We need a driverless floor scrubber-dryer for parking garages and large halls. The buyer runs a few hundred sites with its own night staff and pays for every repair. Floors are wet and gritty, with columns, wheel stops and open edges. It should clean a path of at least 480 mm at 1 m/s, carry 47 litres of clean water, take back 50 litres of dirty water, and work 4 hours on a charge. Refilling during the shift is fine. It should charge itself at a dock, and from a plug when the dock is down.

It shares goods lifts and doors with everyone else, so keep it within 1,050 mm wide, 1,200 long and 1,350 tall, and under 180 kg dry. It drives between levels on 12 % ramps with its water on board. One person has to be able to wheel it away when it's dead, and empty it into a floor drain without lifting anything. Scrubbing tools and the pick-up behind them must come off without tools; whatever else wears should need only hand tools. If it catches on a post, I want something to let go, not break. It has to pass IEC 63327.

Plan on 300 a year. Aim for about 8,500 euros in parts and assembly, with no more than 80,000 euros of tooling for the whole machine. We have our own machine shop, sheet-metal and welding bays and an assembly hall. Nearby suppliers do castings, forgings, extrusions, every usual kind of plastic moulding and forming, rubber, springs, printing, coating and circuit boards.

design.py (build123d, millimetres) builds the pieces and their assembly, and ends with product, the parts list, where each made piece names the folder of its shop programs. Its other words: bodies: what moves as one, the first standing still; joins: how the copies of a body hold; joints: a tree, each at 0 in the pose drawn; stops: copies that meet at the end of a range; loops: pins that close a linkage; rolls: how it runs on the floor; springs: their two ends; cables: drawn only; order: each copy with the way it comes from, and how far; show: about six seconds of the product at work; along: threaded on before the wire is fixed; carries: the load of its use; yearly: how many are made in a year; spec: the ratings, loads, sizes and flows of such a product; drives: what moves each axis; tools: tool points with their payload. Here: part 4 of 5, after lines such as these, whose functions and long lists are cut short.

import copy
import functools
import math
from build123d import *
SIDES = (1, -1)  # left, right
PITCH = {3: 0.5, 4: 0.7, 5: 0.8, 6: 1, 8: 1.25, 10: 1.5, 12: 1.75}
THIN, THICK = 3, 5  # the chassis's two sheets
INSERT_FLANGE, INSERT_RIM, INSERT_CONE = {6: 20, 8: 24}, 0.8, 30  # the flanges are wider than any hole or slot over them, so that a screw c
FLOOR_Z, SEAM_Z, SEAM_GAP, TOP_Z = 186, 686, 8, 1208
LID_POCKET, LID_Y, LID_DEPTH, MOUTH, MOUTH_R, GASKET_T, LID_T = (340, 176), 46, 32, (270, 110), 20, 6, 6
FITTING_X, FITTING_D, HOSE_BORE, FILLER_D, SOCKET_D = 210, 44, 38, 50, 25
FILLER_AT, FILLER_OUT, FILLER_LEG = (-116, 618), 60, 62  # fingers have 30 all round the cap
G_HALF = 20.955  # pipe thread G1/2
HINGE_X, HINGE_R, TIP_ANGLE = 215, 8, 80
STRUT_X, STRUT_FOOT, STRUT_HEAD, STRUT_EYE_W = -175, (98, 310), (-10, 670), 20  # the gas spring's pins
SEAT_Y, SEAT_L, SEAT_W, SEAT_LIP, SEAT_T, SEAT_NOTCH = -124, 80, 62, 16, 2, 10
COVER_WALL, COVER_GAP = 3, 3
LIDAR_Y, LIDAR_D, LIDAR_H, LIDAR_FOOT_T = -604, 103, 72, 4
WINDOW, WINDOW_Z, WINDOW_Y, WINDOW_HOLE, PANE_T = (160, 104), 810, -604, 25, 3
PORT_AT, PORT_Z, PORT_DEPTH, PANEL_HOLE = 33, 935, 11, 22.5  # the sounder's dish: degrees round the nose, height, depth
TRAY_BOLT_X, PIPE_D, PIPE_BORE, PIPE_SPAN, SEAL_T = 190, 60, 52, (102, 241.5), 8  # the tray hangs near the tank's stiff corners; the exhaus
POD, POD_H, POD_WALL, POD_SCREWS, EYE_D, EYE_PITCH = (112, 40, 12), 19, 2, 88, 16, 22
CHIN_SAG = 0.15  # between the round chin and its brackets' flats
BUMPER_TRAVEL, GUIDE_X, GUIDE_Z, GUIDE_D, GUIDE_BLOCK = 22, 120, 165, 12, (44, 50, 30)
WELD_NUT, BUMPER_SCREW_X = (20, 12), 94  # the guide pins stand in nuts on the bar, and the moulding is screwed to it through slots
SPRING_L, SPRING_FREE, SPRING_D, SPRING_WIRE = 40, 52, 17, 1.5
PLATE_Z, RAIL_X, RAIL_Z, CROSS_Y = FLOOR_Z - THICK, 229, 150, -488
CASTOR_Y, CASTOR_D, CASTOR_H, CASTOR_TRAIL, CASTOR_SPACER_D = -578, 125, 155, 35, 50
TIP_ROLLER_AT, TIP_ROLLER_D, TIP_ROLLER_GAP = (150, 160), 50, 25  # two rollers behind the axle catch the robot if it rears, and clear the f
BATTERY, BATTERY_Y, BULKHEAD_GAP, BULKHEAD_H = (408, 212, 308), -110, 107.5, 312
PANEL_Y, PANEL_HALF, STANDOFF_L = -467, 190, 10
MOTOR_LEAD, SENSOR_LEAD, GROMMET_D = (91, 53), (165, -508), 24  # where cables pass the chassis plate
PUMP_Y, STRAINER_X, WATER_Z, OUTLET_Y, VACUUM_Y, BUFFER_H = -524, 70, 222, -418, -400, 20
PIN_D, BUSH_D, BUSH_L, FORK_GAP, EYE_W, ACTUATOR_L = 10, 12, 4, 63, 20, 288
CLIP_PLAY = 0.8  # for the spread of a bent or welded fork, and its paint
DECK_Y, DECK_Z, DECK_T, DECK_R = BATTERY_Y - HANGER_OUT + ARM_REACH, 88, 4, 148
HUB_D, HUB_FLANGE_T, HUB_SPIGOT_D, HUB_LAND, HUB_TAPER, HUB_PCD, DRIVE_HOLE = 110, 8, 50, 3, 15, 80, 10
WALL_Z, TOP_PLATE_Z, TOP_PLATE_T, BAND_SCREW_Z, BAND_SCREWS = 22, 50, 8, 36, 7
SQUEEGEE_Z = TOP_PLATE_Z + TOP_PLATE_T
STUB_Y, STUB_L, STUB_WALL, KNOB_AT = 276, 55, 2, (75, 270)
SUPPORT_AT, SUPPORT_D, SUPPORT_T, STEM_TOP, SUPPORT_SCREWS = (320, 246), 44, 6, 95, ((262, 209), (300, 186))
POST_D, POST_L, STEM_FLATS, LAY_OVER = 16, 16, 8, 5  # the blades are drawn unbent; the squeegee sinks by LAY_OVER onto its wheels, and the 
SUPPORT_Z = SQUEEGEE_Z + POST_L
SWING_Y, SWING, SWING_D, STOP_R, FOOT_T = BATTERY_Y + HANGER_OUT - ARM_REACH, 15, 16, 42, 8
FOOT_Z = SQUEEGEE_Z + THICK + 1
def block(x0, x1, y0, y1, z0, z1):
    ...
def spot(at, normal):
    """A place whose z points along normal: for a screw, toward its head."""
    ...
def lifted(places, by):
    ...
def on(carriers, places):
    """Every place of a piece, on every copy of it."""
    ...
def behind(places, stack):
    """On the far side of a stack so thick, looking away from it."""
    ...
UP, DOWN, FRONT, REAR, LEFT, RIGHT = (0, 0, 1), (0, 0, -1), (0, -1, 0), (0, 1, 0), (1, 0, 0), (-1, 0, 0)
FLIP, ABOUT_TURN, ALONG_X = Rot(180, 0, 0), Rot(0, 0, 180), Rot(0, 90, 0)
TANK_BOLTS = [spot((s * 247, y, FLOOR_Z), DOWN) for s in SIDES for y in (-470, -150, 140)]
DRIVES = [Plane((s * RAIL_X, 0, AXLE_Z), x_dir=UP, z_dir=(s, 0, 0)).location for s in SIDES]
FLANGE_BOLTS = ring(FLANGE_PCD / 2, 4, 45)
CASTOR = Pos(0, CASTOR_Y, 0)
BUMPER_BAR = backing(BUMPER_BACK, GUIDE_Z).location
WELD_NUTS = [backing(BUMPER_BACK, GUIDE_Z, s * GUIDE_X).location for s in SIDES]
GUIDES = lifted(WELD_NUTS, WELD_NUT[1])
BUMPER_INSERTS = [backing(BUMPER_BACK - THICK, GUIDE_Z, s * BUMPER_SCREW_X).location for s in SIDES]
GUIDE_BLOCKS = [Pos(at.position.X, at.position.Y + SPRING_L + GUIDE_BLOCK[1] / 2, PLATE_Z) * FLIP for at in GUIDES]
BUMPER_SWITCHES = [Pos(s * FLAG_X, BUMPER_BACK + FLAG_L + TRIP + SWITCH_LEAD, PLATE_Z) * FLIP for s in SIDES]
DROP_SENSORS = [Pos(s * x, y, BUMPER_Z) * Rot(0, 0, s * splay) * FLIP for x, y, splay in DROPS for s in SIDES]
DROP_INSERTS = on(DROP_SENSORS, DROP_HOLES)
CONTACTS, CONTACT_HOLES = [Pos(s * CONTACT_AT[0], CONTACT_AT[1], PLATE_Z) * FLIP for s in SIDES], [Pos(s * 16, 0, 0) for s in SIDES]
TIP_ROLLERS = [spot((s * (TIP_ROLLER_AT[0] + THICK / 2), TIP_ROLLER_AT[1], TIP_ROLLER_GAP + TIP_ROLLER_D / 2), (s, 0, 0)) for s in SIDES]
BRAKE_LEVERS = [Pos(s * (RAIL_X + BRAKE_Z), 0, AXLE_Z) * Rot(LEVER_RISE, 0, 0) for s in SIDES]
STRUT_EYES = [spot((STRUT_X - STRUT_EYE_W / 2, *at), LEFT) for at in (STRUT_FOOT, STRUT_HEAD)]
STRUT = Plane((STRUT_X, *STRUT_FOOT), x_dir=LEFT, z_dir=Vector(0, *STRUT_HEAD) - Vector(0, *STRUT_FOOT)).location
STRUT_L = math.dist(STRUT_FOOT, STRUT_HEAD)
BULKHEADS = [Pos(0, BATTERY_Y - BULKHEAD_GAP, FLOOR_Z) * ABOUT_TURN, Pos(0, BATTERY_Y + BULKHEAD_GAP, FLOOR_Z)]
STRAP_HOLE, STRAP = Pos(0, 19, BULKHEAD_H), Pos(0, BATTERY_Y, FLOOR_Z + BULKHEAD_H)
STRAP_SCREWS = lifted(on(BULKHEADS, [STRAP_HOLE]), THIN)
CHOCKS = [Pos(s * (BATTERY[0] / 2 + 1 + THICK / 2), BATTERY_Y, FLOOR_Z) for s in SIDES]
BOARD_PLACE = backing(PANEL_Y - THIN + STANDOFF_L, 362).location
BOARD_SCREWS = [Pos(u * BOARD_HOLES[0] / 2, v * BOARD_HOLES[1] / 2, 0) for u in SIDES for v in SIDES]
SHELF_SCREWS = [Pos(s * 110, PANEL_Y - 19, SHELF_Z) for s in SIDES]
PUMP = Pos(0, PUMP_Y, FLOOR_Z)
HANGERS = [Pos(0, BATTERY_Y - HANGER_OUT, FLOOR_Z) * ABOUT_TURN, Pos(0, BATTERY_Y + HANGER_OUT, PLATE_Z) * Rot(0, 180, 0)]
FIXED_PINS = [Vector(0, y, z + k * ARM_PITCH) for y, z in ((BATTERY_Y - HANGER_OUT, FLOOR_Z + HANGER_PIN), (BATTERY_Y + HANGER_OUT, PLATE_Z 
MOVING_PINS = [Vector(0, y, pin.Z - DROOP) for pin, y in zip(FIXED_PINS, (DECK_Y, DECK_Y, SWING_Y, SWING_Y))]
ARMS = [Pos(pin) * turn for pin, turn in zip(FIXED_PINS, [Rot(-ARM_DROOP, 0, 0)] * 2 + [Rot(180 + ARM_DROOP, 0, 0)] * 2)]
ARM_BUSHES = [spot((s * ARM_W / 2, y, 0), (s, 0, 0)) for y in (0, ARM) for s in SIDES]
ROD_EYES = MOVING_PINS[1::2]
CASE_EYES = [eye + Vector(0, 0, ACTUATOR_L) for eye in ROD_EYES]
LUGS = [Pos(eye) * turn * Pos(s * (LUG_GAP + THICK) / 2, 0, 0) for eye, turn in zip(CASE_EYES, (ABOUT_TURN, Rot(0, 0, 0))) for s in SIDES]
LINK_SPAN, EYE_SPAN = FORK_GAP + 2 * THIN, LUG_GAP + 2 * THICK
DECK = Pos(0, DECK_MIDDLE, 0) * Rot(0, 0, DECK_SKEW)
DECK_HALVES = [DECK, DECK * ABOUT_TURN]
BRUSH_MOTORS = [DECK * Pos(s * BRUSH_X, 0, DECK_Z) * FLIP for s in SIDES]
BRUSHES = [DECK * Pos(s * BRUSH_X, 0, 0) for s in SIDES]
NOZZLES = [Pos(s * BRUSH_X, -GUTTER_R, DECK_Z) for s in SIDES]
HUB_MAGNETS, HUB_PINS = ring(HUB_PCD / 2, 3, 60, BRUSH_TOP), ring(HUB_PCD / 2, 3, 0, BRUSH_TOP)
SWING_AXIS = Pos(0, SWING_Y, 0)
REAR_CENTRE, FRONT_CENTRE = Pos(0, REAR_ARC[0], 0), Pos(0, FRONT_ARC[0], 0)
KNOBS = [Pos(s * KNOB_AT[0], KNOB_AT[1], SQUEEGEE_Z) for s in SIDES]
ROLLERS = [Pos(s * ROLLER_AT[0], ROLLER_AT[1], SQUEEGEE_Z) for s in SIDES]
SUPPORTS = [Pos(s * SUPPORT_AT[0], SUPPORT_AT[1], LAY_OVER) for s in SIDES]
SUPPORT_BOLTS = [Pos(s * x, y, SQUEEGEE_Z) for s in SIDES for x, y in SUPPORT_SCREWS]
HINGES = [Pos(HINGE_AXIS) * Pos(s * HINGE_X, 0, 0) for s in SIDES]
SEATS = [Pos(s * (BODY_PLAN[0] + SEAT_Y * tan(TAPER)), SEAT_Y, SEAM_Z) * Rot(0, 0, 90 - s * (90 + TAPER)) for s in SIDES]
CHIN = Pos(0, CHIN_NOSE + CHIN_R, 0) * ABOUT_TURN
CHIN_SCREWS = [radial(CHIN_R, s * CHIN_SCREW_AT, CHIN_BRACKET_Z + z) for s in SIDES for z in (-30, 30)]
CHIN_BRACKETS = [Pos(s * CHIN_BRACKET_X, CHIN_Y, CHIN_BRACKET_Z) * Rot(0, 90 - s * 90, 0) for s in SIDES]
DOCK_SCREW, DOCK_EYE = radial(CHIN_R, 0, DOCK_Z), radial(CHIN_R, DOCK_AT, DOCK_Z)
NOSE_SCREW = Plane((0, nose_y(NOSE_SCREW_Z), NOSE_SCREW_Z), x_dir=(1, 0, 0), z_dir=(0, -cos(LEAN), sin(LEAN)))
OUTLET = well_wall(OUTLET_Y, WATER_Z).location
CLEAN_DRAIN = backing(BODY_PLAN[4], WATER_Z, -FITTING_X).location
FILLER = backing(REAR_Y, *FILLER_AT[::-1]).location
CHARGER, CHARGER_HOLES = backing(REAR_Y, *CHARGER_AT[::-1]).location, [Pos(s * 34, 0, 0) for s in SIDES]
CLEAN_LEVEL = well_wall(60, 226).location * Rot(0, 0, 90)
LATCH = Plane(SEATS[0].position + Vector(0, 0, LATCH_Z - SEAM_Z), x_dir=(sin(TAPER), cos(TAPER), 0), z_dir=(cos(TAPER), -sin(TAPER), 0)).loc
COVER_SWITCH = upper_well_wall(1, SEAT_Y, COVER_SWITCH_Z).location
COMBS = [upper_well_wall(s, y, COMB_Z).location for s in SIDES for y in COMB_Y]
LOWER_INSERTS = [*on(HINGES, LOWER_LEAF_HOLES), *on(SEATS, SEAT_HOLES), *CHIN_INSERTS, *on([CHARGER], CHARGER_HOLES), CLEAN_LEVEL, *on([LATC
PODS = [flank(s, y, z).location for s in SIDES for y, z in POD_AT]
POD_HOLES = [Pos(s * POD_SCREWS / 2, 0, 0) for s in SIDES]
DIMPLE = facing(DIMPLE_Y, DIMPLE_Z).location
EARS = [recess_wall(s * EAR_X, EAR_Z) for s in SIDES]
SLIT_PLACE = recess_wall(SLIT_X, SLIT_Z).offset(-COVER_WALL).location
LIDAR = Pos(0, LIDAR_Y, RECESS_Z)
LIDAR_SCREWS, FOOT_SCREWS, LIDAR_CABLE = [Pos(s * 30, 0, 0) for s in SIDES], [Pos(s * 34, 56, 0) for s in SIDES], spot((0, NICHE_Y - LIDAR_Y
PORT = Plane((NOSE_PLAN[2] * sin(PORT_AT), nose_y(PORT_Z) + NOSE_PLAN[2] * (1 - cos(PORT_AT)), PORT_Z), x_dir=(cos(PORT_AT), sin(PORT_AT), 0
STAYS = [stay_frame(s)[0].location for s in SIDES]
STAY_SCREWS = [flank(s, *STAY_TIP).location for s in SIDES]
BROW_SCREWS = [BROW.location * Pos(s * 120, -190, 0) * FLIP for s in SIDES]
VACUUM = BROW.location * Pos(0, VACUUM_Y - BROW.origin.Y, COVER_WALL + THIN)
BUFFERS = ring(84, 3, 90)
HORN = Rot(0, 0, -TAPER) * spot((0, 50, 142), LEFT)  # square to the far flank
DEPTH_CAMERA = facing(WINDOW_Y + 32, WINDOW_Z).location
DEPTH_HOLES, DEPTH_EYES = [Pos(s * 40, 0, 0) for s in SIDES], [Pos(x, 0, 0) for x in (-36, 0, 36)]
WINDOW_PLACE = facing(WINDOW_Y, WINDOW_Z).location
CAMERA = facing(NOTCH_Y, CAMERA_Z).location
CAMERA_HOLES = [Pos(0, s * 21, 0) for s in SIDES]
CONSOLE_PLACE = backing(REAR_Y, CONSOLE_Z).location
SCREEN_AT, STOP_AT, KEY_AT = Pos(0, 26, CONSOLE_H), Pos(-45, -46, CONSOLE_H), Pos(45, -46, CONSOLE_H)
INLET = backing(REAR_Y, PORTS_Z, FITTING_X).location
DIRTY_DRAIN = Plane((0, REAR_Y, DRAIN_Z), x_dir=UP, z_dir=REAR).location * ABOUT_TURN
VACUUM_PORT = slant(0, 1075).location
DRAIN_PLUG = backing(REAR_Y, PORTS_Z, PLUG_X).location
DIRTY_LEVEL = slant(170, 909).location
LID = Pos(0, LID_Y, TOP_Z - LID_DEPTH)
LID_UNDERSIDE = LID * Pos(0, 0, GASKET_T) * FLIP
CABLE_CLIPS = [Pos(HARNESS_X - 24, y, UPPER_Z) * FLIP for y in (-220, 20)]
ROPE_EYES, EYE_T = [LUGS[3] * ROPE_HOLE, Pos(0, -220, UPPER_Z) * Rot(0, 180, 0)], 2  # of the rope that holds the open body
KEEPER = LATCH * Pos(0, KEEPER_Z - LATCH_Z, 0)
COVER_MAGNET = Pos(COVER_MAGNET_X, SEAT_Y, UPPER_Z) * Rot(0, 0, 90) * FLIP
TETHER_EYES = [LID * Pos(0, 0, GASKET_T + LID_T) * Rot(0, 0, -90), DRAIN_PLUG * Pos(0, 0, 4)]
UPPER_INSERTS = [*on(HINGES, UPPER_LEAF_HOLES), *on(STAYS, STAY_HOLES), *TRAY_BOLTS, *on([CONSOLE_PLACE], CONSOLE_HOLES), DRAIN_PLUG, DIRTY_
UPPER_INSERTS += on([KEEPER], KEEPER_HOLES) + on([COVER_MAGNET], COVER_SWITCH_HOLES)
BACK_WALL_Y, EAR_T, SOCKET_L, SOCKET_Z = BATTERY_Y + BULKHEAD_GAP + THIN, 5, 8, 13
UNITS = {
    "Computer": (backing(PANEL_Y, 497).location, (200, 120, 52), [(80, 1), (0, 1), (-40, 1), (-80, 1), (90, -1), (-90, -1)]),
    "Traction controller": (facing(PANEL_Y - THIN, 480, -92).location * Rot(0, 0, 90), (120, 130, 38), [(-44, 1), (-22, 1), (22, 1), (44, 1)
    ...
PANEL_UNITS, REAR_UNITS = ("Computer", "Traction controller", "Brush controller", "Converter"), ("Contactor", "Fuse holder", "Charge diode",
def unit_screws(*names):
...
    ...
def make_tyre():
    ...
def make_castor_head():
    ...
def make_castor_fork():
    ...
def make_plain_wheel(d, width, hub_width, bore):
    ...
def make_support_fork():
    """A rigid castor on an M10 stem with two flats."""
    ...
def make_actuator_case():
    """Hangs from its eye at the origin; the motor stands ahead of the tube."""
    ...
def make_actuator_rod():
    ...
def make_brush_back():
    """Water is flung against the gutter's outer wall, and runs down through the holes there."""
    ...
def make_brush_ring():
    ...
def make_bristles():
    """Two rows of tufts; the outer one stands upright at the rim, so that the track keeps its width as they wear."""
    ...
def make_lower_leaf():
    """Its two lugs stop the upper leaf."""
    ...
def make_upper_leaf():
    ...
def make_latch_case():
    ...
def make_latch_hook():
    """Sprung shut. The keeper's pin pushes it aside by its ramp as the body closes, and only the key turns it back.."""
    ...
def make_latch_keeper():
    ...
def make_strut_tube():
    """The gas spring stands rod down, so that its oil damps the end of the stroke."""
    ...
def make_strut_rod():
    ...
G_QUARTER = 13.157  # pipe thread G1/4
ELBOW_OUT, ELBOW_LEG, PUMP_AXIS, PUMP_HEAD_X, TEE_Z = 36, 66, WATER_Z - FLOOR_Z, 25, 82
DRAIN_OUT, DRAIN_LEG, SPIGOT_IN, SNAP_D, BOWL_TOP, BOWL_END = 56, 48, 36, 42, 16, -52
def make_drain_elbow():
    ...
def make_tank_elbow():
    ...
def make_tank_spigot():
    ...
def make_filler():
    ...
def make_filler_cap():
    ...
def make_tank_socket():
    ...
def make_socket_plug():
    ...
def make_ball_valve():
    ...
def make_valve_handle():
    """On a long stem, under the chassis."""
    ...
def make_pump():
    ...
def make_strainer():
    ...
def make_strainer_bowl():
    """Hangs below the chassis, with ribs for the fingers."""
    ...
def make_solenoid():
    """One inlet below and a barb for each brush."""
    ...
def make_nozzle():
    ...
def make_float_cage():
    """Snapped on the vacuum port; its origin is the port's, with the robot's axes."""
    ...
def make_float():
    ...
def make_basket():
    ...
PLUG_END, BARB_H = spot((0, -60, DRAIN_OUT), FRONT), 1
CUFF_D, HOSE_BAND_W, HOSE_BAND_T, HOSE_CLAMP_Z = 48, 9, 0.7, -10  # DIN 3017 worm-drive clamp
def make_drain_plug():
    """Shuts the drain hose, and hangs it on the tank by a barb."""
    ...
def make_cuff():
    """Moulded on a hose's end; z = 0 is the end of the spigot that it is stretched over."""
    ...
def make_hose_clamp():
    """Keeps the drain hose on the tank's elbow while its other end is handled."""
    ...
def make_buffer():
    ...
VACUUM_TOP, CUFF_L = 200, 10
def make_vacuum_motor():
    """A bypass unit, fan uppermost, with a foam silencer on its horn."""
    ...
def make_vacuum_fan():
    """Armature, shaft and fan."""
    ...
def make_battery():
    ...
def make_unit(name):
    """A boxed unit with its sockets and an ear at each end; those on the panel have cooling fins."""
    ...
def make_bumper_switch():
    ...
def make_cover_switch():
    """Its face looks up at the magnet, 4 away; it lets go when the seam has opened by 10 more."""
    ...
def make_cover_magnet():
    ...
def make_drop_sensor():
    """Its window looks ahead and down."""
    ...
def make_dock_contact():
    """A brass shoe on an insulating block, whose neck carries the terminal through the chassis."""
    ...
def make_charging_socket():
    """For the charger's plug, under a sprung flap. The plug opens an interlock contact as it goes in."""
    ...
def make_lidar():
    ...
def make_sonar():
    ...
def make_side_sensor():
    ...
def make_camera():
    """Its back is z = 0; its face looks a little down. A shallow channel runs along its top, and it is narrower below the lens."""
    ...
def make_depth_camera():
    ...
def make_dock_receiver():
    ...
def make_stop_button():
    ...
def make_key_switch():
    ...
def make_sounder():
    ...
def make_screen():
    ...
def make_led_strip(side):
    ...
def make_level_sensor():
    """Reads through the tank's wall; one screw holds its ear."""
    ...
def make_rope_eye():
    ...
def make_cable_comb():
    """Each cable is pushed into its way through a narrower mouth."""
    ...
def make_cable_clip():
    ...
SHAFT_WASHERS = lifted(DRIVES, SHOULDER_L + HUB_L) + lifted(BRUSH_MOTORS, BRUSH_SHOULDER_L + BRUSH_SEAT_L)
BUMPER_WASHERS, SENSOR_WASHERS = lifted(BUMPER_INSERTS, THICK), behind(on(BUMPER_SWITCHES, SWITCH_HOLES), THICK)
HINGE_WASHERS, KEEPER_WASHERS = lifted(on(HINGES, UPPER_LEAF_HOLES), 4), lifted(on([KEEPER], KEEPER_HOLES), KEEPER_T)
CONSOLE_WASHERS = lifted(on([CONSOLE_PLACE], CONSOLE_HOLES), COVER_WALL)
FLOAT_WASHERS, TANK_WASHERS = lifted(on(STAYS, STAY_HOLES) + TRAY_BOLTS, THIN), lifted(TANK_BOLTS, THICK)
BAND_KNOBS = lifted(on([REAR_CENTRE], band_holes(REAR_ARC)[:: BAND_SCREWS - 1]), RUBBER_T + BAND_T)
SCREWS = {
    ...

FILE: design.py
    "Plug screw": ("ISO7380 M6x16", lifted(TETHER_EYES[1:], EYE_T)),
    "Buffer screw": ("ISO4762 M6x10", lifted(on([VACUUM], BUFFERS), BUFFER_H + 4)),
    "Camera screw": ("ISO7380 M4x10", lifted(on([CAMERA], on(CAMERA_HOLES, [FLIP])), COVER_WALL)),
    "Depth screw": ("ISO7380 M4x10", lifted(on([DEPTH_CAMERA], on(DEPTH_HOLES, [FLIP])), THIN)),
    "Clean level screw": ("ISO7380 M6x12", lifted([CLEAN_LEVEL], 4)),
    "Dirty level screw": ("ISO7380 M6x12", lifted([DIRTY_LEVEL], 4)),
    "Clip screw": ("ISO7380 M6x12", lifted(CABLE_CLIPS, 4)),
    "Lid screw": ("ISO7380 M6x16", lifted([LID_UNDERSIDE], 1.6)),
}
UNIT_EARS = unit_screws(*PANEL_UNITS, *REAR_UNITS, "Head hub")
COVER_NUTS = behind(on([CHIN], CHIN_SCREWS), COVER_WALL + CHIN_SAG + THIN) + behind([NOSE_SCREW.location], COVER_WALL + 0.1 + THIN)
COVER_NUTS += behind([*[ear.location for ear in EARS], *STAY_SCREWS, *BROW_SCREWS], COVER_WALL + THIN)
CLINCHED = {  # 3 mm sheet is too thin to tap: each set's standard name, its places, and the sheet that each is pressed into
    "Cover nut": ("CLINCH M4", COVER_NUTS, [*["Chin bracket-2"] * 2, *["Chin bracket-1"] * 2, *["Lidar shelf-1"] * 3, "Stay-1", "Stay-2", *["Motor tray-1"] * 2]),
    "Shelf nut": ("CLINCH M5", behind(SHELF_SCREWS, 2 * THIN) + behind(on([LIDAR], FOOT_SCREWS), COVER_WALL + THIN), [*["Panel-1"] * 2, *["Lidar shelf-1"] * 2]),
    "Strap nut": ("CLINCH M6", behind(STRAP_SCREWS, 2 * THIN), ["Bulkhead-1", "Bulkhead-2"]),
    "Unit stud": ("STUD M5x16", lifted(UNIT_EARS, -THIN), [*["Panel-1"] * 8, *["Bulkhead-2"] * 10, *["Motor tray-1"] * 2]),
    "Buffer stud": ("STUD M6x10", lifted(on([VACUUM], BUFFERS), -THIN), ["Motor tray-1"] * 3),
}
ARM_PINS = [Plane(pin + Vector(LINK_SPAN / 2, 0, 0), x_dir=REAR, z_dir=(1, 0, 0)).location for pin in FIXED_PINS + MOVING_PINS]
EYE_PINS = [Plane(eye + Vector(EYE_SPAN / 2, 0, 0), x_dir=REAR, z_dir=(1, 0, 0)).location for eye in CASE_EYES]
CLIPS = lifted(lifted(ARM_PINS, -LINK_SPAN) + lifted(EYE_PINS, -EYE_SPAN), -CLIP_PLAY - 1.025)
PANEL_DEVICES = [PORT.offset(-PORT_DEPTH).location, CONSOLE_PLACE * STOP_AT, CONSOLE_PLACE * KEY_AT]
ELBOW_END = spot((0, -ELBOW_LEG, ELBOW_OUT), FRONT)
DRAIN_END = DIRTY_DRAIN * spot((0, -DRAIN_LEG, DRAIN_OUT), FRONT)
CUFFS = [Pos(0, STUB_Y, SQUEEGEE_Z + STUB_L), INLET * ELBOW_END, DRAIN_END, DRAIN_PLUG * PLUG_END, VACUUM_PORT * Pos(0, 0, 40), VACUUM * Pos(0, 0, VACUUM_TOP)]
HOSE_CLAMP = Plane(DRAIN_END.position, x_dir=REAR, z_dir=Plane(DRAIN_END).z_dir).offset(HOSE_CLAMP_Z).location
ROLLER_PINS, ROLLER_NUTS = lifted(ROLLERS + TIP_ROLLERS, 20), behind(ROLLERS, TOP_PLATE_T) + behind(TIP_ROLLERS, THICK)
STRUT_PINS, STRUT_NUTS = lifted(STRUT_EYES, STRUT_EYE_W), behind(STRUT_EYES, THICK)
SONARS = [*lifted(PODS, POD_H - POD_WALL), DIMPLE * Pos(0, 0, -COVER_WALL)]


def placed(places, piece):
    return [place * piece for place in places]


def screws(name):
    standard, places = SCREWS[name]
    return placed(places, make_screw(standard))


if __name__ == "__main__":
    assembly = Compound(children=[
        Location() * make_chassis_plate(),  # Chassis plate-1
        *placed([Pos(s * (RAIL_X + THICK / 2), 0, 0) for s in SIDES], make_rail()),  # Rail
        Pos(0, CROSS_Y, 0) * make_cross_bar(),  # Cross bar-1
        Location() * make_castor_beam(),  # Castor beam-1
        *placed(CHOCKS, make_battery_chock()),  # Battery chock
        *placed([Pos(s * TIP_ROLLER_AT[0], 0, 0) for s in SIDES], make_tip_leg()),  # Tip leg
        *placed(lifted(TIP_ROLLERS, 0.1), make_tip_roller()),  # Tip roller
        Pos(STRUT_X - STRUT_EYE_W / 2, 0, 0) * make_strut_post(),  # Strut post-1
        *placed(BULKHEADS, make_bulkhead()),  # Bulkhead
        *placed(LUGS, make_lug()),  # Lug
        *placed(HANGERS, make_hanger()),  # Hanger
        PANEL * make_panel(),  # Panel-1
        *placed([DRIVES[0] * ABOUT_TURN, DRIVES[1]], make_gearmotor(brake=True)),  # Drive motor
        *placed(DRIVES, make_output_shaft(WHEEL_SHAFT)),  # Drive shaft
        *placed(BRAKE_LEVERS, make_brake_lever()),  # Brake lever
        *placed([Pos(s * x, y, FLOOR_Z) for x, y in (MOTOR_LEAD, SENSOR_LEAD) for s in SIDES], make_grommet()),  # Grommet
        *screws("Drive bolt"),  # Drive bolt
        *placed(DRIVES, make_wheel_core()),  # Wheel core
        *placed(DRIVES, make_tyre()),  # Tyre
        *placed(DRIVES, make_key(WHEEL_SHAFT)),  # Shaft key
        *placed(SHAFT_WASHERS, make_heavy_washer(8)),  # Shaft washer
        *screws("Shaft screw"),  # Shaft screw
        CASTOR * Pos(0, 0, CASTOR_H + THICK) * make_castor_spacer(),  # Castor spacer-1
        CASTOR * make_castor_head(),  # Castor head-1
        CASTOR * make_castor_fork(),  # Castor fork-1
        CASTOR * Pos(0, -CASTOR_TRAIL, CASTOR_D / 2) * ALONG_X * make_plain_wheel(CASTOR_D, 36, 41.6, 12.1),  # Castor wheel-1
        CASTOR * Pos(0, 0, FLOOR_Z) * make_nut(12, 18, 10.8, collar=3.6),  # Castor nut-1
        *placed(ARMS, make_arm()),  # Arm
        *placed(on(ARMS, ARM_BUSHES), make_bush()),  # Arm bush
        *placed(ARM_PINS, make_arm_pin()),  # Arm pin
        *placed(EYE_PINS, make_eye_pin()),  # Eye pin
        *placed(CLIPS, make_clip()),  # Clip
        *placed([spot(eye + Vector(s * (EYE_W / 2 + 0.1), 0, 0), (s, 0, 0)) for eye in ROD_EYES + CASE_EYES for s in SIDES], make_spacer()),  # Spacer
        *placed([Pos(eye) for eye in CASE_EYES], make_actuator_case()),  # Actuator case
        *placed([Pos(eye) for eye in ROD_EYES], make_actuator_rod()),  # Actuator rod
        DECK * make_deck_plate(),  # Deck plate-1
        Pos(0, DECK_Y, DECK_Z) * make_deck_tower(),  # Deck tower-1
        *placed(DECK_HALVES, make_deck_rim()),  # Deck rim
        *placed(DECK_HALVES, make_skirt()),  # Skirt
        *placed(DECK_HALVES, make_skirt_band()),  # Skirt band
        *screws("Skirt screw"),  # Skirt screw
        *placed(on([DECK], NOZZLES), make_nozzle()),  # Nozzle
        *placed(behind(on([DECK], NOZZLES), DECK_T), make_nut(8, 13, 4)),  # Nozzle nut
        *placed(BRUSH_MOTORS, make_gearmotor(brake=False)),  # Brush motor
        *placed(BRUSH_MOTORS, make_output_shaft(BRUSH_SHAFT)),  # Brush shaft
        *placed(BRUSH_MOTORS, make_key(BRUSH_SHAFT)),  # Brush key
        *screws("Brush motor bolt"),  # Brush motor bolt
        *placed(BRUSHES, make_brush_hub()),  # Brush hub
        *placed(on(BRUSHES, HUB_MAGNETS), joined([post(MAGNET[0], 0, MAGNET[1])])),  # Magnet
        *placed(on(BRUSHES, lifted(HUB_PINS, HUB_FLANGE_T - 20)), make_dowel(8, 20)),  # Drive pin
        *placed(BRUSHES, make_brush_back()),  # Brush back
        *placed(BRUSHES, make_brush_ring()),  # Brush ring
        *placed(BRUSHES, make_bristles()),  # Bristles
        SWING_AXIS * Pos(0, 0, FOOT_Z + FOOT_T) * ABOUT_TURN * make_carrier(),  # Carrier-1
        SWING_AXIS * make_carrier_foot(),  # Carrier foot-1
        SWING_AXIS * Pos(0, STOP_R, FOOT_Z + FOOT_T - 16) * make_dowel(10, 16),  # Stop pin-1
        SWING_AXIS * Pos(0, 0, FOOT_Z - SWING_L) * FLIP * make_shoulder_screw(SWING_D, SWING_L, 12, 18, 24, 11),  # Swing pin-1
        SWING_AXIS * Pos(0, 0, FOOT_Z + FOOT_T) * make_nut(12, 18, 6),  # Swing nut-1
        SWING_AXIS * make_swing_hub(),  # Swing hub-1
        SWING_AXIS * make_swing_plate(),  # Swing plate-1
        *screws("Swing screw"),  # Swing screw
        Location() * make_squeegee_top(),  # Squeegee top-1
        REAR_CENTRE * make_rear_wall(),  # Rear wall-1
        REAR_CENTRE * make_rear_blade(),  # Rear blade-1
        REAR_CENTRE * make_rear_band(),  # Rear band-1
        FRONT_CENTRE * make_front_wall(),  # Front wall-1
        FRONT_CENTRE * make_front_blade(),  # Front blade-1
        FRONT_CENTRE * make_front_band(),  # Front band-1
        *screws("Blade screw"),  # Blade screw
        *placed(BAND_KNOBS, make_band_knob()),  # Band knob
        Pos(0, STUB_Y, SQUEEGEE_Z) * make_suction_stub(),  # Suction stub-1
        *placed(lifted(KNOBS, THICK), make_knob(female=False)),  # Clamp knob
        *placed(ROLLERS, make_guard_roller()),  # Guard roller
        *placed(ROLLER_PINS, make_shoulder_screw(10, 20, 8, 13, 16, 7)),  # Roller pin
        *placed(ROLLER_NUTS, make_nut(8, 13, 4)),  # Roller nut
        *placed(SUPPORT_BOLTS, make_support_post()),  # Support post
        *placed([Pos(0, 0, SUPPORT_Z + SUPPORT_T / 2) * Rot(0, 90 - s * 90, 0) for s in SIDES], make_support_arm()),  # Support arm
        *screws("Support bolt"),  # Support bolt
        *placed(SUPPORTS, make_support_fork()),  # Support fork
        *placed([at * Pos(0, 0, SUPPORT_D / 2) * ALONG_X for at in SUPPORTS], make_plain_wheel(SUPPORT_D, 18, 20.6, 6.1)),  # Support wheel
        *placed(lifted(SUPPORTS, SUPPORT_Z - LAY_OVER - 5), make_nut(10, 16, 5)),  # Height nut
        *placed(lifted(SUPPORTS, SUPPORT_Z - LAY_OVER + SUPPORT_T), make_knob(female=True)),  # Height knob
        Pos(0, BATTERY_Y, FLOOR_Z) * make_battery(),  # Battery-1
        STRAP * make_battery_strap(),  # Battery strap-1
        STRAP * joined([block(-20, 20, -90, 90, -6, 0)]),  # Strap pad-1
        *placed(ROPE_EYES + TETHER_EYES, make_rope_eye()),  # Rope eye
        *screws("Rope screw"),  # Rope screw
        *screws("Anchor screw"),  # Anchor screw
        *screws("Strap screw"),  # Strap screw
        UNITS["Computer"][0] * make_unit("Computer"),  # Computer-1
        UNITS["Traction controller"][0] * make_unit("Traction controller"),  # Traction controller-1
        UNITS["Brush controller"][0] * make_unit("Brush controller"),  # Brush controller-1
        UNITS["Converter"][0] * make_unit("Converter"),  # Converter-1
        UNITS["Contactor"][0] * make_unit("Contactor"),  # Contactor-1
        UNITS["Fuse holder"][0] * make_unit("Fuse holder"),  # Fuse holder-1
        UNITS["Charge diode"][0] * make_unit("Charge diode"),  # Charge diode-1
        CHARGER * make_charging_socket(),  # Charging socket-1
        *screws("Charger screw"),  # Charger screw
        *placed(CONTACTS, make_dock_contact()),  # Dock contact
        *screws("Contact screw"),  # Contact screw
        UNITS["Junction box"][0] * make_unit("Junction box"),  # Junction box-1
        UNITS["Safety relay"][0] * make_unit("Safety relay"),  # Safety relay-1
        UNITS["Inertial unit"][0] * make_unit("Inertial unit"),  # Inertial unit-1
        *screws("Unit screw"),  # Unit screw
        *placed(CLINCHED["Unit stud"][1], make_stud(5, 16)),  # Unit stud
        *placed(lifted(UNIT_EARS, EAR_T), make_nut(5, 8, 4.7, collar=1.5)),  # Unit nut
        *placed(CLINCHED["Buffer stud"][1], make_stud(6, 10)),  # Buffer stud
        *placed(CLINCHED["Cover nut"][1], make_clinch_nut(4, 7.9, 2)),  # Cover nut
        *placed(CLINCHED["Shelf nut"][1], make_clinch_nut(5, 8.7, 2)),  # Shelf nut
        *placed(CLINCHED["Strap nut"][1], make_clinch_nut(6, 11, 4)),  # Strap nut
        *placed(lifted(on([BOARD_PLACE], BOARD_SCREWS), -STANDOFF_L), make_tube(4.2, 3, 0, STANDOFF_L)),  # Standoff
        BOARD_PLACE * make_control_board(),  # Control board-1
        *screws("Board screw"),  # Board screw
        PUMP * make_pump(),  # Pump-1
        PUMP * make_strainer(),  # Strainer-1
        PUMP * Pos(STRAINER_X, 0, 0) * make_strainer_bowl(),  # Strainer bowl-1
        PUMP * make_solenoid(),  # Solenoid valve-1
        *screws("Pump screw"),  # Pump screw
        Location() * make_lower_tank(),  # Lower tank-1
        *placed(TANK_BOLTS, make_insert(8)),  # Floor insert
        *placed(TANK_WASHERS, make_heavy_washer(8)),  # Tank washer
        *screws("Tank bolt"),  # Tank bolt
        *placed(LOWER_INSERTS, make_insert(6)),  # Lower insert
        *placed([OUTLET, CLEAN_DRAIN], make_tank_socket()),  # Tank socket
        CLEAN_DRAIN * make_socket_plug(),  # Socket plug-1
        OUTLET * make_ball_valve(),  # Ball valve-1
        OUTLET * make_valve_handle(),  # Valve handle-1
        FILLER * ABOUT_TURN * make_filler(),  # Filler neck-1
        FILLER * spot((0, FILLER_LEG, FILLER_OUT), REAR) * make_filler_cap(),  # Filler cap-1
        *placed([CLEAN_LEVEL, DIRTY_LEVEL], make_level_sensor()),  # Level sensor
        *screws("Clean level screw"),  # Clean level screw
        *screws("Dirty level screw"),  # Dirty level screw
        *placed(SEATS, make_seat_plate()),  # Seat plate
        *screws("Seat screw"),  # Seat screw
        *placed(on(SEATS, [Pos(-38, 0, SEAT_T) * FLIP]), make_pad()),  # Seat pad
        LATCH * make_latch_case(),  # Latch case-1
        LATCH * make_latch_hook(),  # Latch hook-1
        *screws("Latch screw"),  # Latch screw
        COVER_SWITCH * make_cover_switch(),  # Cover switch-1
        *screws("Cover switch screw"),  # Cover switch screw
        *placed(COMBS, make_cable_comb()),  # Cable comb
        *screws("Comb screw"),  # Comb screw
        Location() * make_bumper(),  # Bumper-1
        *placed(BUMPER_INSERTS, make_insert(8)),  # Bumper insert
        BUMPER_BAR * make_bumper_bar(),  # Bumper bar-1
        *placed(WELD_NUTS, make_tube(WELD_NUT[0], 10, 0, WELD_NUT[1])),  # Weld nut
        *placed(BUMPER_WASHERS, make_heavy_washer(8)),  # Bumper washer
        *screws("Bumper screw"),  # Bumper screw
        *placed(lifted(GUIDES, SPRING_L + GUIDE_BLOCK[1]), make_shoulder_screw(GUIDE_D, SPRING_L + GUIDE_BLOCK[1], 10, 16, 18, 9)),  # Guide pin
        *placed(GUIDES, make_bumper_spring()),  # Bumper spring
        *placed(GUIDE_BLOCKS, make_guide_block()),  # Guide block
        *screws("Guide screw"),  # Guide screw

        *placed(BUMPER_SWITCHES, make_bumper_switch()),  # Bumper switch
        *screws("Sensor screw"),  # Sensor screw
        *placed(SENSOR_WASHERS, make_tube(9, 4.3, 0, 0.8)),  # Sensor washer
        *placed(lifted(SENSOR_WASHERS, 0.8), make_nut(4, 7, 3.2, collar=1.8)),  # Sensor nut
        *placed(DROP_INSERTS, make_insert(6)),  # Drop insert
        *placed(DROP_SENSORS, make_drop_sensor()),  # Drop sensor
        *screws("Drop screw"),  # Drop screw
        *placed(CHIN_BRACKETS, make_chin_bracket()),  # Chin bracket
        *screws("Chin bracket screw"),  # Chin bracket screw
        CHIN * make_chin(),  # Chin-1
        *screws("Chin screw"),  # Chin screw
        CHIN * make_dock_receiver(),  # Dock receiver-1
        *screws("Dock screw"),  # Dock screw
        Location() * make_lidar_shelf(),  # Lidar shelf-1
        *screws("Shelf screw"),  # Shelf screw
        Location() * make_lower_nose(),  # Lower nose-1
        *screws("Lower cover screw"),  # Lower cover screw
        *placed(PODS, make_pod()),  # Pod
        *screws("Pod screw"),  # Pod screw
        *placed(lifted(on(PODS, on(POD_HOLES, [FLIP])), COVER_WALL), make_nut(4, 7, 3.2, collar=1.8)),  # Pod nut
        *placed(SONARS, make_sonar()),  # Sonar
        Location() * make_left_lens(),  # Left lens-1
        Location() * make_right_lens(),  # Right lens-1
        Location() * make_led_strip(1),  # Left strip-1
        Location() * make_led_strip(-1),  # Right strip-1
        SLIT_PLACE * make_slit_pane(),  # Slit pane-1
        SLIT_PLACE * Pos(0, 0, -PANE_T) * make_side_sensor(),  # Side sensor-1
        LIDAR * make_lidar_foot(),  # Lidar foot-1
        LIDAR * Pos(0, 0, LIDAR_FOOT_T) * make_lidar(),  # Lidar-1
        *screws("Lidar screw"),  # Lidar screw
        *screws("Foot screw"),  # Foot screw
        *placed(HINGES, make_lower_leaf()),  # Lower leaf
        *placed(HINGES, make_upper_leaf()),  # Upper leaf
        *screws("Lower hinge screw"),  # Lower hinge screw
        *placed(HINGE_WASHERS, make_tube(12, 6.4, 0, 1.6)),  # Hinge washer
        *screws("Upper hinge screw"),  # Upper hinge screw
        Location() * make_upper_tank(),  # Upper tank-1
        *placed(UPPER_INSERTS, make_insert(6)),  # Upper insert
        KEEPER * make_latch_keeper(),  # Latch keeper-1
        *placed(KEEPER_WASHERS, make_heavy_washer(6)),  # Keeper washer
        *screws("Keeper screw"),  # Keeper screw
        COVER_MAGNET * make_cover_magnet(),  # Cover magnet-1
        *screws("Cover magnet screw"),  # Cover magnet screw
        INLET * make_tank_elbow(),  # Tank elbow-1
        DIRTY_DRAIN * make_drain_elbow(),  # Drain elbow-1
        Location() * make_strut_bracket(),  # Strut bracket-1
        *screws("Strut screw"),  # Strut screw
        STRUT * make_strut_rod(),  # Strut rod-1
        STRUT * Pos(0, 0, STRUT_L) * make_strut_tube(),  # Strut tube-1
        *placed(STRUT_PINS, make_shoulder_screw(PIN_D, STRUT_EYE_W, 8, 13, 16, 7)),  # Strut pin
        *placed(STRUT_NUTS, make_nut(8, 13, 4)),  # Strut nut
        VACUUM_PORT * make_tank_spigot(),  # Tank spigot-1
        Pos(VACUUM_PORT.position) * make_float_cage(),  # Float cage-1
        Pos(VACUUM_PORT.position) * make_float(),  # Float-1
        INLET * make_basket(),  # Debris basket-1
        DRAIN_PLUG * make_drain_plug(),  # Drain plug-1
        *screws("Plug screw"),  # Plug screw
        LID * make_lid_gasket(),  # Lid gasket-1
        LID * Pos(0, 0, GASKET_T) * make_lid(),  # Lid-1
        TETHER_EYES[0] * Pos(0, 0, EYE_T) * make_lid_knob(),  # Lid knob-1
        LID_UNDERSIDE * make_tube(12, 6.4, 0, 1.6),  # Sealing washer-1
        *screws("Lid screw"),  # Lid screw
        *placed(STAYS, make_stay()),  # Stay
        *screws("Stay screw"),  # Stay screw
        Location() * make_motor_tray(),  # Motor tray-1
        *screws("Tray screw"),  # Tray screw
        *placed(FLOAT_WASHERS, make_heavy_washer(6)),  # Wide washer
        *placed(on([VACUUM], BUFFERS), make_buffer()),  # Buffer
        VACUUM * make_vacuum_motor(),  # Vacuum motor-1
        VACUUM * make_vacuum_fan(),  # Vacuum fan-1
        *screws("Buffer screw"),  # Buffer screw
        VACUUM * HORN * make_exhaust_pipe(),  # Exhaust pipe-1
        VACUUM * HORN * Pos(0, 0, PIPE_SPAN[1]) * make_exhaust_seal(),  # Exhaust seal-1
        UNITS["Head hub"][0] * make_unit("Head hub"),  # Head hub-1
        *placed(CABLE_CLIPS, make_cable_clip()),  # Cable clip
        *screws("Clip screw"),  # Clip screw
        *placed(CUFFS, make_cuff()),  # Cuff
        HOSE_CLAMP * make_hose_clamp(),  # Hose clamp-1
        DEPTH_CAMERA * make_depth_camera(),  # Depth camera-1
        *screws("Depth screw"),  # Depth screw
        Location() * make_upper_nose(),  # Upper nose-1
        Location() * make_nose_floor(),  # Nose floor-1
        *screws("Upper cover screw"),  # Upper cover screw
        WINDOW_PLACE * make_window(),  # Window-1
        CAMERA * make_camera(),  # Camera-1
        *screws("Camera screw"),  # Camera screw
        PANEL_DEVICES[0] * make_sounder(),  # Sounder-1
        CONSOLE_PLACE * make_console(),  # Console-1
        *placed(CONSOLE_WASHERS, make_heavy_washer(6)),  # Console washer
        *screws("Console screw"),  # Console screw
        CONSOLE_PLACE * SCREEN_AT * make_screen(),  # Screen-1
        PANEL_DEVICES[1] * make_stop_button(),  # Stop button-1
        PANEL_DEVICES[2] * make_key_switch(),  # Key switch-1
        *placed(lifted(PANEL_DEVICES, -COVER_WALL), make_tube(29, 22, -6, 0)),  # Panel nut
    ])


# ---------------------------------------------------------------- The product
def xyz(point):
    return [round(v, 3) for v in Vector(point)]


def copies(name, *numbers):
    return [f"{name}-{n}" for n in numbers]


def first(count, *names):
    """The first count copies of each piece."""
    return [f"{name}-{n + 1}" for name in names for n in range(count)]


def every(*names):
    """All copies of these sets of screws."""
    return [one for name in names for one in first(len(SCREWS[name][1]), name)]


def made(material, finish, *names):
    return {name: {"folder": name.lower().replace(" ", "_"), "material": material, "finish": finish} for name in names}


def bought(name, finish, grams=None, threads=(), **more):
    return {"bought": name, "finish": finish, **({"grams": grams} if grams else {}), **({"threads": list(threads)} if threads else {}), **more}


def thread(male, d, z0, z1, at=Pos(), pitch=None):
    return {"male": male, "d": d, "pitch": pitch or PITCH[d], "from": xyz((at * Pos(0, 0, z0)).position), "to": xyz((at * Pos(0, 0, z1)).position)}


def insert(d):
    return bought(f"moulded-in brass insert M{d} with flange {INSERT_FLANGE[d]}, knurled, closed end", "brass", threads=[thread(False, d, 0, -2 * d)], material="brass")


def shoulder_screw(d, length, size, run):
    return bought(f"shoulder screw ISO 7379 {d} x {length} M{size}, stainless", STAINLESS, threads=[thread(True, size, -length, -length - run)], material="stainless steel 304")


STAINLESS, BLACK, WHITE, GREY, COATED = "stainless steel", "black plastic", "#f4f3f1 plastic", "grey plastic", "black paint"
TRACTION = "brushless gear motor 24 V 250 W 28:1 with encoder and spring brake 2 N m with latching hand release"
BRUSH_DRIVE = "sealed gear motor 24 V 300 W 15:1 with thermal switch"
BLOWER = "bypass vacuum motor 24 V 450 W, 11 kPa, with silencer and thermal switch"
ACTUATOR = "linear actuator 24 V 750 N 12 mm/s, stroke 100, 223 shut, long rear eye, self-locking screw, adjustable limit switches"
GAS_SPRING, STRAINER = "gas spring 250 N, 585 long, stroke 250, eyes 10, damped at both ends", "bowl strainer 80 mesh, G1/4 and 12.7 barb"
WHEEL, CASTOR_UNIT, SUPPORT_UNIT = "drive wheel 200 x 50, solid tyre, bore 20 with keyway", "swivel castor 125 x 36, 150 kg, stem M12", "rigid castor 44 x 18, stem M10"
BRUSH, HINGE, VALVE, FLOAT = "disc brush 270 with water gutter and steel drive ring", f"stop hinge {TIP_ANGLE} deg, stainless, 70 x 92, one leaf slotted", "ball valve G1/2 with 12.7 barb", "ball float shut-off with cage, 38"
FLANGE_THREADS = [thread(False, 8, 0, -16, at) for at in FLANGE_BOLTS]
SLAM_LATCH = "sprung hook latch with key lock, surface mounted, stainless"
WHEEL_THREAD, BRUSH_THREAD = ([thread(False, 8, shaft_tip(shaft), shaft_tip(shaft) - SHAFT_TAP)] for shaft in (WHEEL_SHAFT, BRUSH_SHAFT))
PUMP_INLET, PUMP_OUTLET = Pos(0, 0, PUMP_AXIS) * ALONG_X, Pos(PUMP_HEAD_X, 0, 0)
PANEL_THREAD = [thread(True, 22, 0, -14, pitch=1.5)]

pieces = {
    **made("HDPE", WHITE, "Lower tank", "Upper tank", "Bumper"),
    **made("ABS", WHITE, "Upper nose", "Nose floor", "Lower nose", "Chin", "Pod"),
    **made("ABS", "dark grey plastic", "Console", "Exhaust pipe"),
    **made("resin", "#ffffff plastic", "Left lens", "Right lens"),
    **made("acrylic", "#16100f plastic", "Window", "Slit pane"),
    **made("acrylic", "clear", "Lid"),
    **made("foam", "black foam", "Lid gasket", "Exhaust seal"),
    **made("mild steel S235", COATED, "Chassis plate", "Rail", "Cross bar", "Bumper bar", "Bulkhead", "Lug", "Hanger", "Panel", "Battery strap", "Lidar shelf", "Chin bracket", "Stay"),
    **made("mild steel S235", COATED, "Arm", "Deck plate", "Deck tower", "Deck rim", "Carrier", "Carrier foot", "Motor tray", "Tip leg", "Strut post", "Strut bracket", "Castor beam", "Battery chock"),
    **made("stainless steel 304", STAINLESS, "Seat plate", "Skirt band", "Squeegee top", "Rear wall", "Front wall", "Rear band", "Front band", "Suction stub", "Support arm", "Swing plate", "Bumper spring"),
    **made("stainless steel 303", STAINLESS, "Arm pin", "Eye pin", "Support post"),
    **made("aluminium 5052-H32", "black anodised aluminium", "Lidar foot"),
    **made("aluminium 6061-T6", "anodised aluminium", "Brush hub", "Castor spacer"),
    **made("acetal (POM)", WHITE, "Guard roller", "Swing hub", "Spacer", "Guide block"),
    **made("acetal (POM)", BLACK, "Tip roller"),
    **made("rubber EPDM", "black rubber", "Skirt"),
    **made("rubber NR", "#7a4a48 rubber", "Rear blade", "Front blade"),
    **made("FR4", "green", "Control board"),
    **{name: bought(standard, STAINLESS) for name, (standard, _) in SCREWS.items()},
    **{name: bought(standard, "zinc steel") for name, (standard, *_) in CLINCHED.items()},
    "Castor nut": bought("ISO7040 M12", STAINLESS),
    "Swing nut": bought("ISO4035 M12", STAINLESS),
    "Roller nut": bought("ISO4035 M8", STAINLESS),
    "Strut nut": bought("ISO4035 M8", STAINLESS),
    "Nozzle nut": bought("ISO4035 M8", STAINLESS),
    "Unit nut": bought("ISO7040 M5", STAINLESS),
    "Sealing washer": bought("NYLON M6", "white plastic"),
    "Strap pad": bought("self-adhesive foam tape 40 x 6", "black foam", material="foam"),
    "Rope eye": bought("swaged eye terminal M6 for wire rope 3", STAINLESS, material="stainless steel 304"),
    "Height nut": bought("ISO4035 M10", STAINLESS),
    "Pod nut": bought("ISO10511 M4", STAINLESS),
    "Sensor nut": bought("ISO10511 M4", STAINLESS),
    "Sensor washer": bought("ISO7089 M4", STAINLESS),
    "Hinge washer": bought("ISO7089 M6", STAINLESS),
    "Weld nut": bought("round weld nut M10, 20 x 12", COATED, threads=[thread(False, 10, WELD_NUT[1], 0)], material="mild steel S235"),
    "Clip": bought("DIN6799 8", STAINLESS),
    "Drive pin": bought("ISO2338 8x20", STAINLESS),
    "Stop pin": bought("ISO2338 10x16", STAINLESS),
    "Magnet": bought("MAGNET 20x4", "nickel"),
    "Standoff": bought("STANDOFF M3x10", "zinc steel"),
    "Seat pad": bought("FOOT 20x6", "black rubber"),
    "Shaft key": bought("parallel key DIN 6885 A 6 x 6 x 28", "steel", material="steel C45"),
    "Brush key": bought("parallel key DIN 6885 A 6 x 6 x 22", "steel", material="steel C45"),
    "Shaft washer": bought("heavy washer DIN 6340 M8", "zinc steel", material="steel C45"),
    "Console washer": bought("heavy washer DIN 6340 M6", "zinc steel", material="steel C45"),
    "Keeper washer": bought("heavy washer DIN 6340 M6", "zinc steel", material="steel C45"),
    "Wide washer": bought("heavy washer DIN 6340 M6", "zinc steel", material="steel C45"),
    "Tank washer": bought("heavy washer DIN 6340 M8", "zinc steel", material="steel C45"),
    "Bumper washer": bought("heavy washer DIN 6340 M8", "zinc steel", material="steel C45"),
    "Grommet": bought("cable grommet 24, bore 14", "black rubber", material="rubber EPDM"),
    "Arm bush": bought("flanged polymer plain bearing 10 x 12 x 5", "dark grey plastic", material="PA6"),
    "Floor insert": insert(8),
    "Lower insert": insert(6),
    "Upper insert": insert(6),
    "Bumper insert": insert(8),
    "Drop insert": insert(6),
    "Guide pin": shoulder_screw(GUIDE_D, SPRING_L + GUIDE_BLOCK[1], 10, 16),
    "Swing pin": shoulder_screw(SWING_D, SWING_L, 12, 18),
    "Roller pin": shoulder_screw(10, 20, 8, 13),
    "Strut pin": shoulder_screw(PIN_D, STRUT_EYE_W, 8, 13),
    "Clamp knob": bought("star knob 38 with stud M8 x 15", BLACK, 30, [thread(True, 8, 0, -15)]),
    "Height knob": bought("star knob 38, M10", BLACK, 25, [thread(False, 10, 0, 18)]),
    "Band knob": bought("star knob 25 with stud M5 x 10", BLACK, 10, [thread(True, 5, 0, -10)]),
    "Lid knob": bought("mushroom knob 40, M6", BLACK, 15, [thread(False, 6, 0, 10)]),
    "Drive motor": bought(TRACTION, "dark grey paint", 4900, FLANGE_THREADS),
    "Drive shaft": bought(TRACTION, "steel", 300, WHEEL_THREAD),
    "Brake lever": bought(TRACTION, "red paint", 140),
    "Brush motor": bought(BRUSH_DRIVE, "#8b8d86 paint", 4800, FLANGE_THREADS),
    "Brush shaft": bought(BRUSH_DRIVE, "steel", 300, BRUSH_THREAD),
    "Actuator case": bought(ACTUATOR, "aluminium", 800),
    "Actuator rod": bought(ACTUATOR, STAINLESS, 150),
    "Strut tube": bought(GAS_SPRING, COATED, 190),
    "Strut rod": bought(GAS_SPRING, "chrome", 130),
    "Wheel core": bought(WHEEL, "#1a1a20 plastic", 800, material="aluminium A380"),
    "Tyre": bought(WHEEL, "#2c2c2e rubber", 750, material="rubber"),
    "Castor head": bought(CASTOR_UNIT, "zinc steel", 330, [thread(True, 12, CASTOR_H, FLOOR_Z + 15)]),
    "Castor fork": bought(CASTOR_UNIT, "zinc steel", 520),
    "Castor wheel": bought(CASTOR_UNIT, "#2c2c2e rubber", 550),
    "Support fork": bought(SUPPORT_UNIT, STAINLESS, 90, [thread(True, 10, SUPPORT_D + 7, STEM_TOP)]),
    "Support wheel": bought(SUPPORT_UNIT, "dark grey rubber", 35),
    "Brush back": bought(BRUSH, BLACK, 700, material="PP"),
    "Brush ring": bought(BRUSH, "zinc steel", 100, material="mild steel S235"),
    "Bristles": bought(BRUSH, BLACK, 220, material="PA6"),
    "Lower leaf": bought(HINGE, STAINLESS, 190, material="stainless steel 304"),
    "Upper leaf": bought(HINGE, STAINLESS, 110, material="stainless steel 304"),
    "Latch case": bought(SLAM_LATCH, STAINLESS, 150, material="stainless steel 304"),
    "Latch hook": bought(SLAM_LATCH, STAINLESS, 80, material="stainless steel 304"),
    "Latch keeper": bought("adjustable keeper with pin 8 for hook latch, stainless", STAINLESS, material="stainless steel 304"),
    "Tank socket": bought("weld-in tank socket G1/2", WHITE, threads=[thread(False, G_HALF, 5, -9, pitch=1.814)], material="HDPE"),
    "Socket plug": bought("plug G1/2", GREY, threads=[thread(True, G_HALF, 5, -7, pitch=1.814)], material="PP"),
    "Ball valve": bought(VALVE, GREY, 70, [thread(True, G_HALF, 5, -7, pitch=1.814)], material="PP"),
    "Valve handle": bought(VALVE, "red plastic", 10, material="PP"),
    "Filler neck": bought("weld-in filler neck 50", WHITE, threads=[thread(True, FILLER_D, 0, -14, spot((0, -FILLER_LEG, FILLER_OUT), FRONT), 4)], material="HDPE"),
    "Filler cap": bought("vented cap 50", BLACK, threads=[thread(False, FILLER_D, 0, -14, pitch=4)], material="PP"),
    "Tank elbow": bought("weld-in hose elbow 38", WHITE, material="HDPE"),
    "Drain elbow": bought("weld-in hose elbow 38, short", WHITE, material="HDPE"),
    "Tank spigot": bought("weld-in hose spigot 38", WHITE, material="HDPE"),
    "Float cage": bought(FLOAT, BLACK, 90, material="PP"),
    "Float": bought(FLOAT, "orange plastic", 12, material="PP", rattles=True),
    "Debris basket": bought("slotted strainer basket 70, slit socket 38", BLACK, 50, material="PP"),
    "Drain plug": bought("barbed drain hose plug 38 with hanger", BLACK, 60, material="PP"),
    "Pump": bought("diaphragm pump 24 V 20 W, 2 l/min, G1/4", BLACK, 620, [thread(False, G_QUARTER, 45, 33, PUMP_INLET, 1.337), thread(False, G_QUARTER, 66, 54, PUMP_OUTLET, 1.337)]),
    "Strainer": bought(STRAINER, BLACK, 35, [thread(True, G_QUARTER, 45, 35, PUMP_INLET, 1.337), thread(False, 34, BOWL_TOP - 10, BOWL_TOP, Pos(STRAINER_X, 0, 0), 2)]),
    "Strainer bowl": bought(STRAINER, "clear", 25, [thread(True, 34, BOWL_TOP, BOWL_TOP - 10, pitch=2)]),
    "Solenoid valve": bought("solenoid valve 24 V 6 W, normally shut, G1/4 and two 8 barbs", "blue plastic", 130, [thread(True, G_QUARTER, 66, 56, PUMP_OUTLET, 1.337)]),
    "Nozzle": bought("hose nozzle 8, M8", "brass", threads=[thread(True, 8, 0, -8)], material="brass"),
    "Vacuum motor": bought(BLOWER, "zinc steel", 1900),
    "Vacuum fan": bought(BLOWER, "aluminium", 600),
    "Buffer": bought("rubber buffer 20 x 20, two M6 holes", "black rubber", 18, [thread(False, 6, 0, 8), thread(False, 6, BUFFER_H, BUFFER_H - 8)]),
    "Battery": bought("LiFePO4 battery 25.6 V 150 Ah with protection, thermistor and CAN", "dark grey plastic", 32000),
    "Computer": bought("fanless navigation computer 12 V 35 W with wireless link", "black anodised aluminium", 1500),
    "Traction controller": bought("two-channel brushless controller 24 V 2 x 30 A with brake outputs, safe torque off and precharge input, CAN", "aluminium", 700),
    "Brush controller": bought("three-channel motor controller 24 V 3 x 30 A with safe torque off, CAN", "aluminium", 700),
    "Converter": bought("isolated converter 24 V to 12 V 10 A", "aluminium", 280),
    "Contactor": bought("contactor 24 V 100 A with coil diode and mirror contact", BLACK, 400),
    "Safety relay": bought("two-channel safety relay 24 V, three outputs 8 A, with cross-fault and contactor monitoring", "yellow plastic", 220),
    "Cover switch": bought("coded magnetic safety switch 24 V, two contacts", "red plastic", 40, material="ABS"),
    "Cover magnet": bought("coded magnet for a safety switch", "red plastic", 15, material="ABS"),
    "Fuse holder": bought("fuse holder with 80 A, 50 A and 10 A fuses", BLACK, 120),
    "Charging socket": bought("charging connector 50 A with flap and normally closed interlock contact", GREY, 90),
    "Charge diode": bought("twin blocking diode 24 V 60 A", "aluminium", 120),
    "Dock contact": bought("sprung charging contact 50 A, one pole", BLACK, 90),
    "Junction box": bought("sealed junction box, eight keyed sockets", BLACK, 150),
    "Head hub": bought("USB hub 12 V 2 W with a 12 V sensor input and a 12 V switched output", BLACK, 90),
    "Cable clip": bought("twin cable clip 8 mm", BLACK, material="PA6"),
    "Cable comb": bought("cable comb, seven ways to 10 mm", BLACK, material="PA6"),
    "Cuff": bought("push-on hose cuff 38", "black rubber", material="rubber EPDM"),
    "Hose clamp": bought("worm-drive hose clamp 40 to 60, band 9, DIN 3017", STAINLESS, material="stainless steel 304"),
    "Inertial unit": bought("inertial unit 5 V 0.5 W, CAN", "orange plastic", 60),
    "Bumper switch": bought("inductive proximity switch 24 V, normally closed, range 4 mm", "yellow plastic", 25),
    "Drop sensor": bought("time-of-flight floor sensor 24 V", BLACK, 20),
    "Level sensor": bought("capacitive level sensor 10 to 30 V", BLACK, 20, material="ABS"),
    "Lidar": bought("16-line lidar 12 V 8 W, Ethernet", "#14141e paint", 830, [thread(False, 4, 0, 9, at) for at in LIDAR_SCREWS]),
    "Camera": bought("navigation camera 5 V 2 W, USB", "#1c1618 plastic", 220, [thread(False, 4, 0, 10, at) for at in CAMERA_HOLES]),
    "Depth camera": bought("depth camera 5 V 3 W, USB", BLACK, 120, [thread(False, 4, 0, 10, at) for at in DEPTH_HOLES]),
    "Side sensor": bought("depth sensor 5 V 1 W, USB", BLACK, 40, material="ABS"),
    "Sonar": bought("twin ultrasonic sensor 5 V, sealed", BLACK, 15, material="ABS"),
    "Dock receiver": bought("infrared docking receiver 5 V", BLACK, 50, [thread(False, 4, -COVER_WALL, -14, DOCK_SCREW)]),
    "Left strip": bought("LED strip 24 V 2 W, self-adhesive", "white plastic", 5),
    "Right strip": bought("LED strip 24 V 2 W, self-adhesive", "white plastic", 5),
    "Screen": bought("touch screen 5.5 inch 12 V 4 W with sealing tape", "black glass", 220, material="ABS"),
    "Stop button": bought("emergency stop button 22 mm, two contacts", "red plastic", 55, PANEL_THREAD),
    "Key switch": bought("key switch 22 mm, 24 V 10 A", "chrome", 60, PANEL_THREAD),
    "Sounder": bought("panel sounder 22 mm, 12 V", "dark grey plastic", 25, PANEL_THREAD),
    "Panel nut": bought("panel nut M22 x 1.5", BLACK, 3, [thread(False, 22, 0, -6, pitch=1.5)]),
}


def arm_body(n):
    return [f"Arm-{n}", *copies("Arm bush", *range(4 * n - 3, 4 * n + 1))]


def shaft_end(n):
    return [f"Shaft washer-{n}", f"Shaft screw-{n}"]


def brush_body(n):
    three = range(3 * n - 2, 3 * n + 1)
    return [*[f"{name}-{n}" for name in ("Brush shaft", "Brush key", "Brush hub", "Brush back", "Brush ring", "Bristles")], *copies("Magnet", *three), *copies("Drive pin", *three), *shaft_end(n + 2)]


bodies = {
    "frame": ["Chassis plate-1"],
    "left wheel": [*first(1, "Drive shaft", "Shaft key", "Wheel core", "Tyre"), *shaft_end(1)],
    "right wheel": ["Drive shaft-2", "Shaft key-2", "Wheel core-2", "Tyre-2", *shaft_end(2)],
    "left brake lever": ["Brake lever-1"],
    "right brake lever": ["Brake lever-2"],
    "left tip roller": ["Tip roller-1"],
    "right tip roller": ["Tip roller-2"],
    "castor": ["Castor fork-1"],
    "castor wheel": ["Castor wheel-1"],
    "deck lower arm": arm_body(1),
    "deck upper arm": arm_body(2),
    "deck actuator": ["Actuator case-1", "Eye pin-1", "Clip-9", *copies("Spacer", 5, 6)],
    "deck rod": ["Actuator rod-1"],
    "deck": [*first(1, "Deck plate", "Deck tower"), *first(2, "Deck rim", "Skirt", "Skirt band", "Nozzle", "Nozzle nut", "Brush motor", "Spacer"), *every("Skirt screw", "Brush motor bolt"), *copies("Arm pin", 5, 6), *copies("Clip", 5, 6)],
    "left brush": brush_body(1),
    "right brush": brush_body(2),
    "squeegee lower arm": arm_body(3),
    "squeegee upper arm": arm_body(4),
    "squeegee actuator": ["Actuator case-2", "Eye pin-2", "Clip-10", *copies("Spacer", 7, 8)],
    "squeegee rod": ["Actuator rod-2"],
    "carrier": [*first(1, "Carrier", "Carrier foot", "Stop pin", "Swing pin", "Swing nut"), *copies("Spacer", 3, 4), *copies("Arm pin", 7, 8), *copies("Clip", 7, 8)],
    "squeegee": [
        *first(1, "Cuff", "Swing plate", "Swing hub", "Squeegee top", "Rear wall", "Rear blade", "Rear band", "Front wall", "Front blade", "Front band", "Suction stub"),
        *first(2, "Clamp knob", "Band knob", "Roller pin", "Roller nut", "Support arm", "Support fork", "Height nut", "Height knob"), *first(4, "Support post"),
        *every("Swing screw", "Blade screw", "Support bolt"),
    ],
    "left roller": ["Guard roller-1"],
    "right roller": ["Guard roller-2"],
    "left support wheel": ["Support wheel-1"],
    "right support wheel": ["Support wheel-2"],
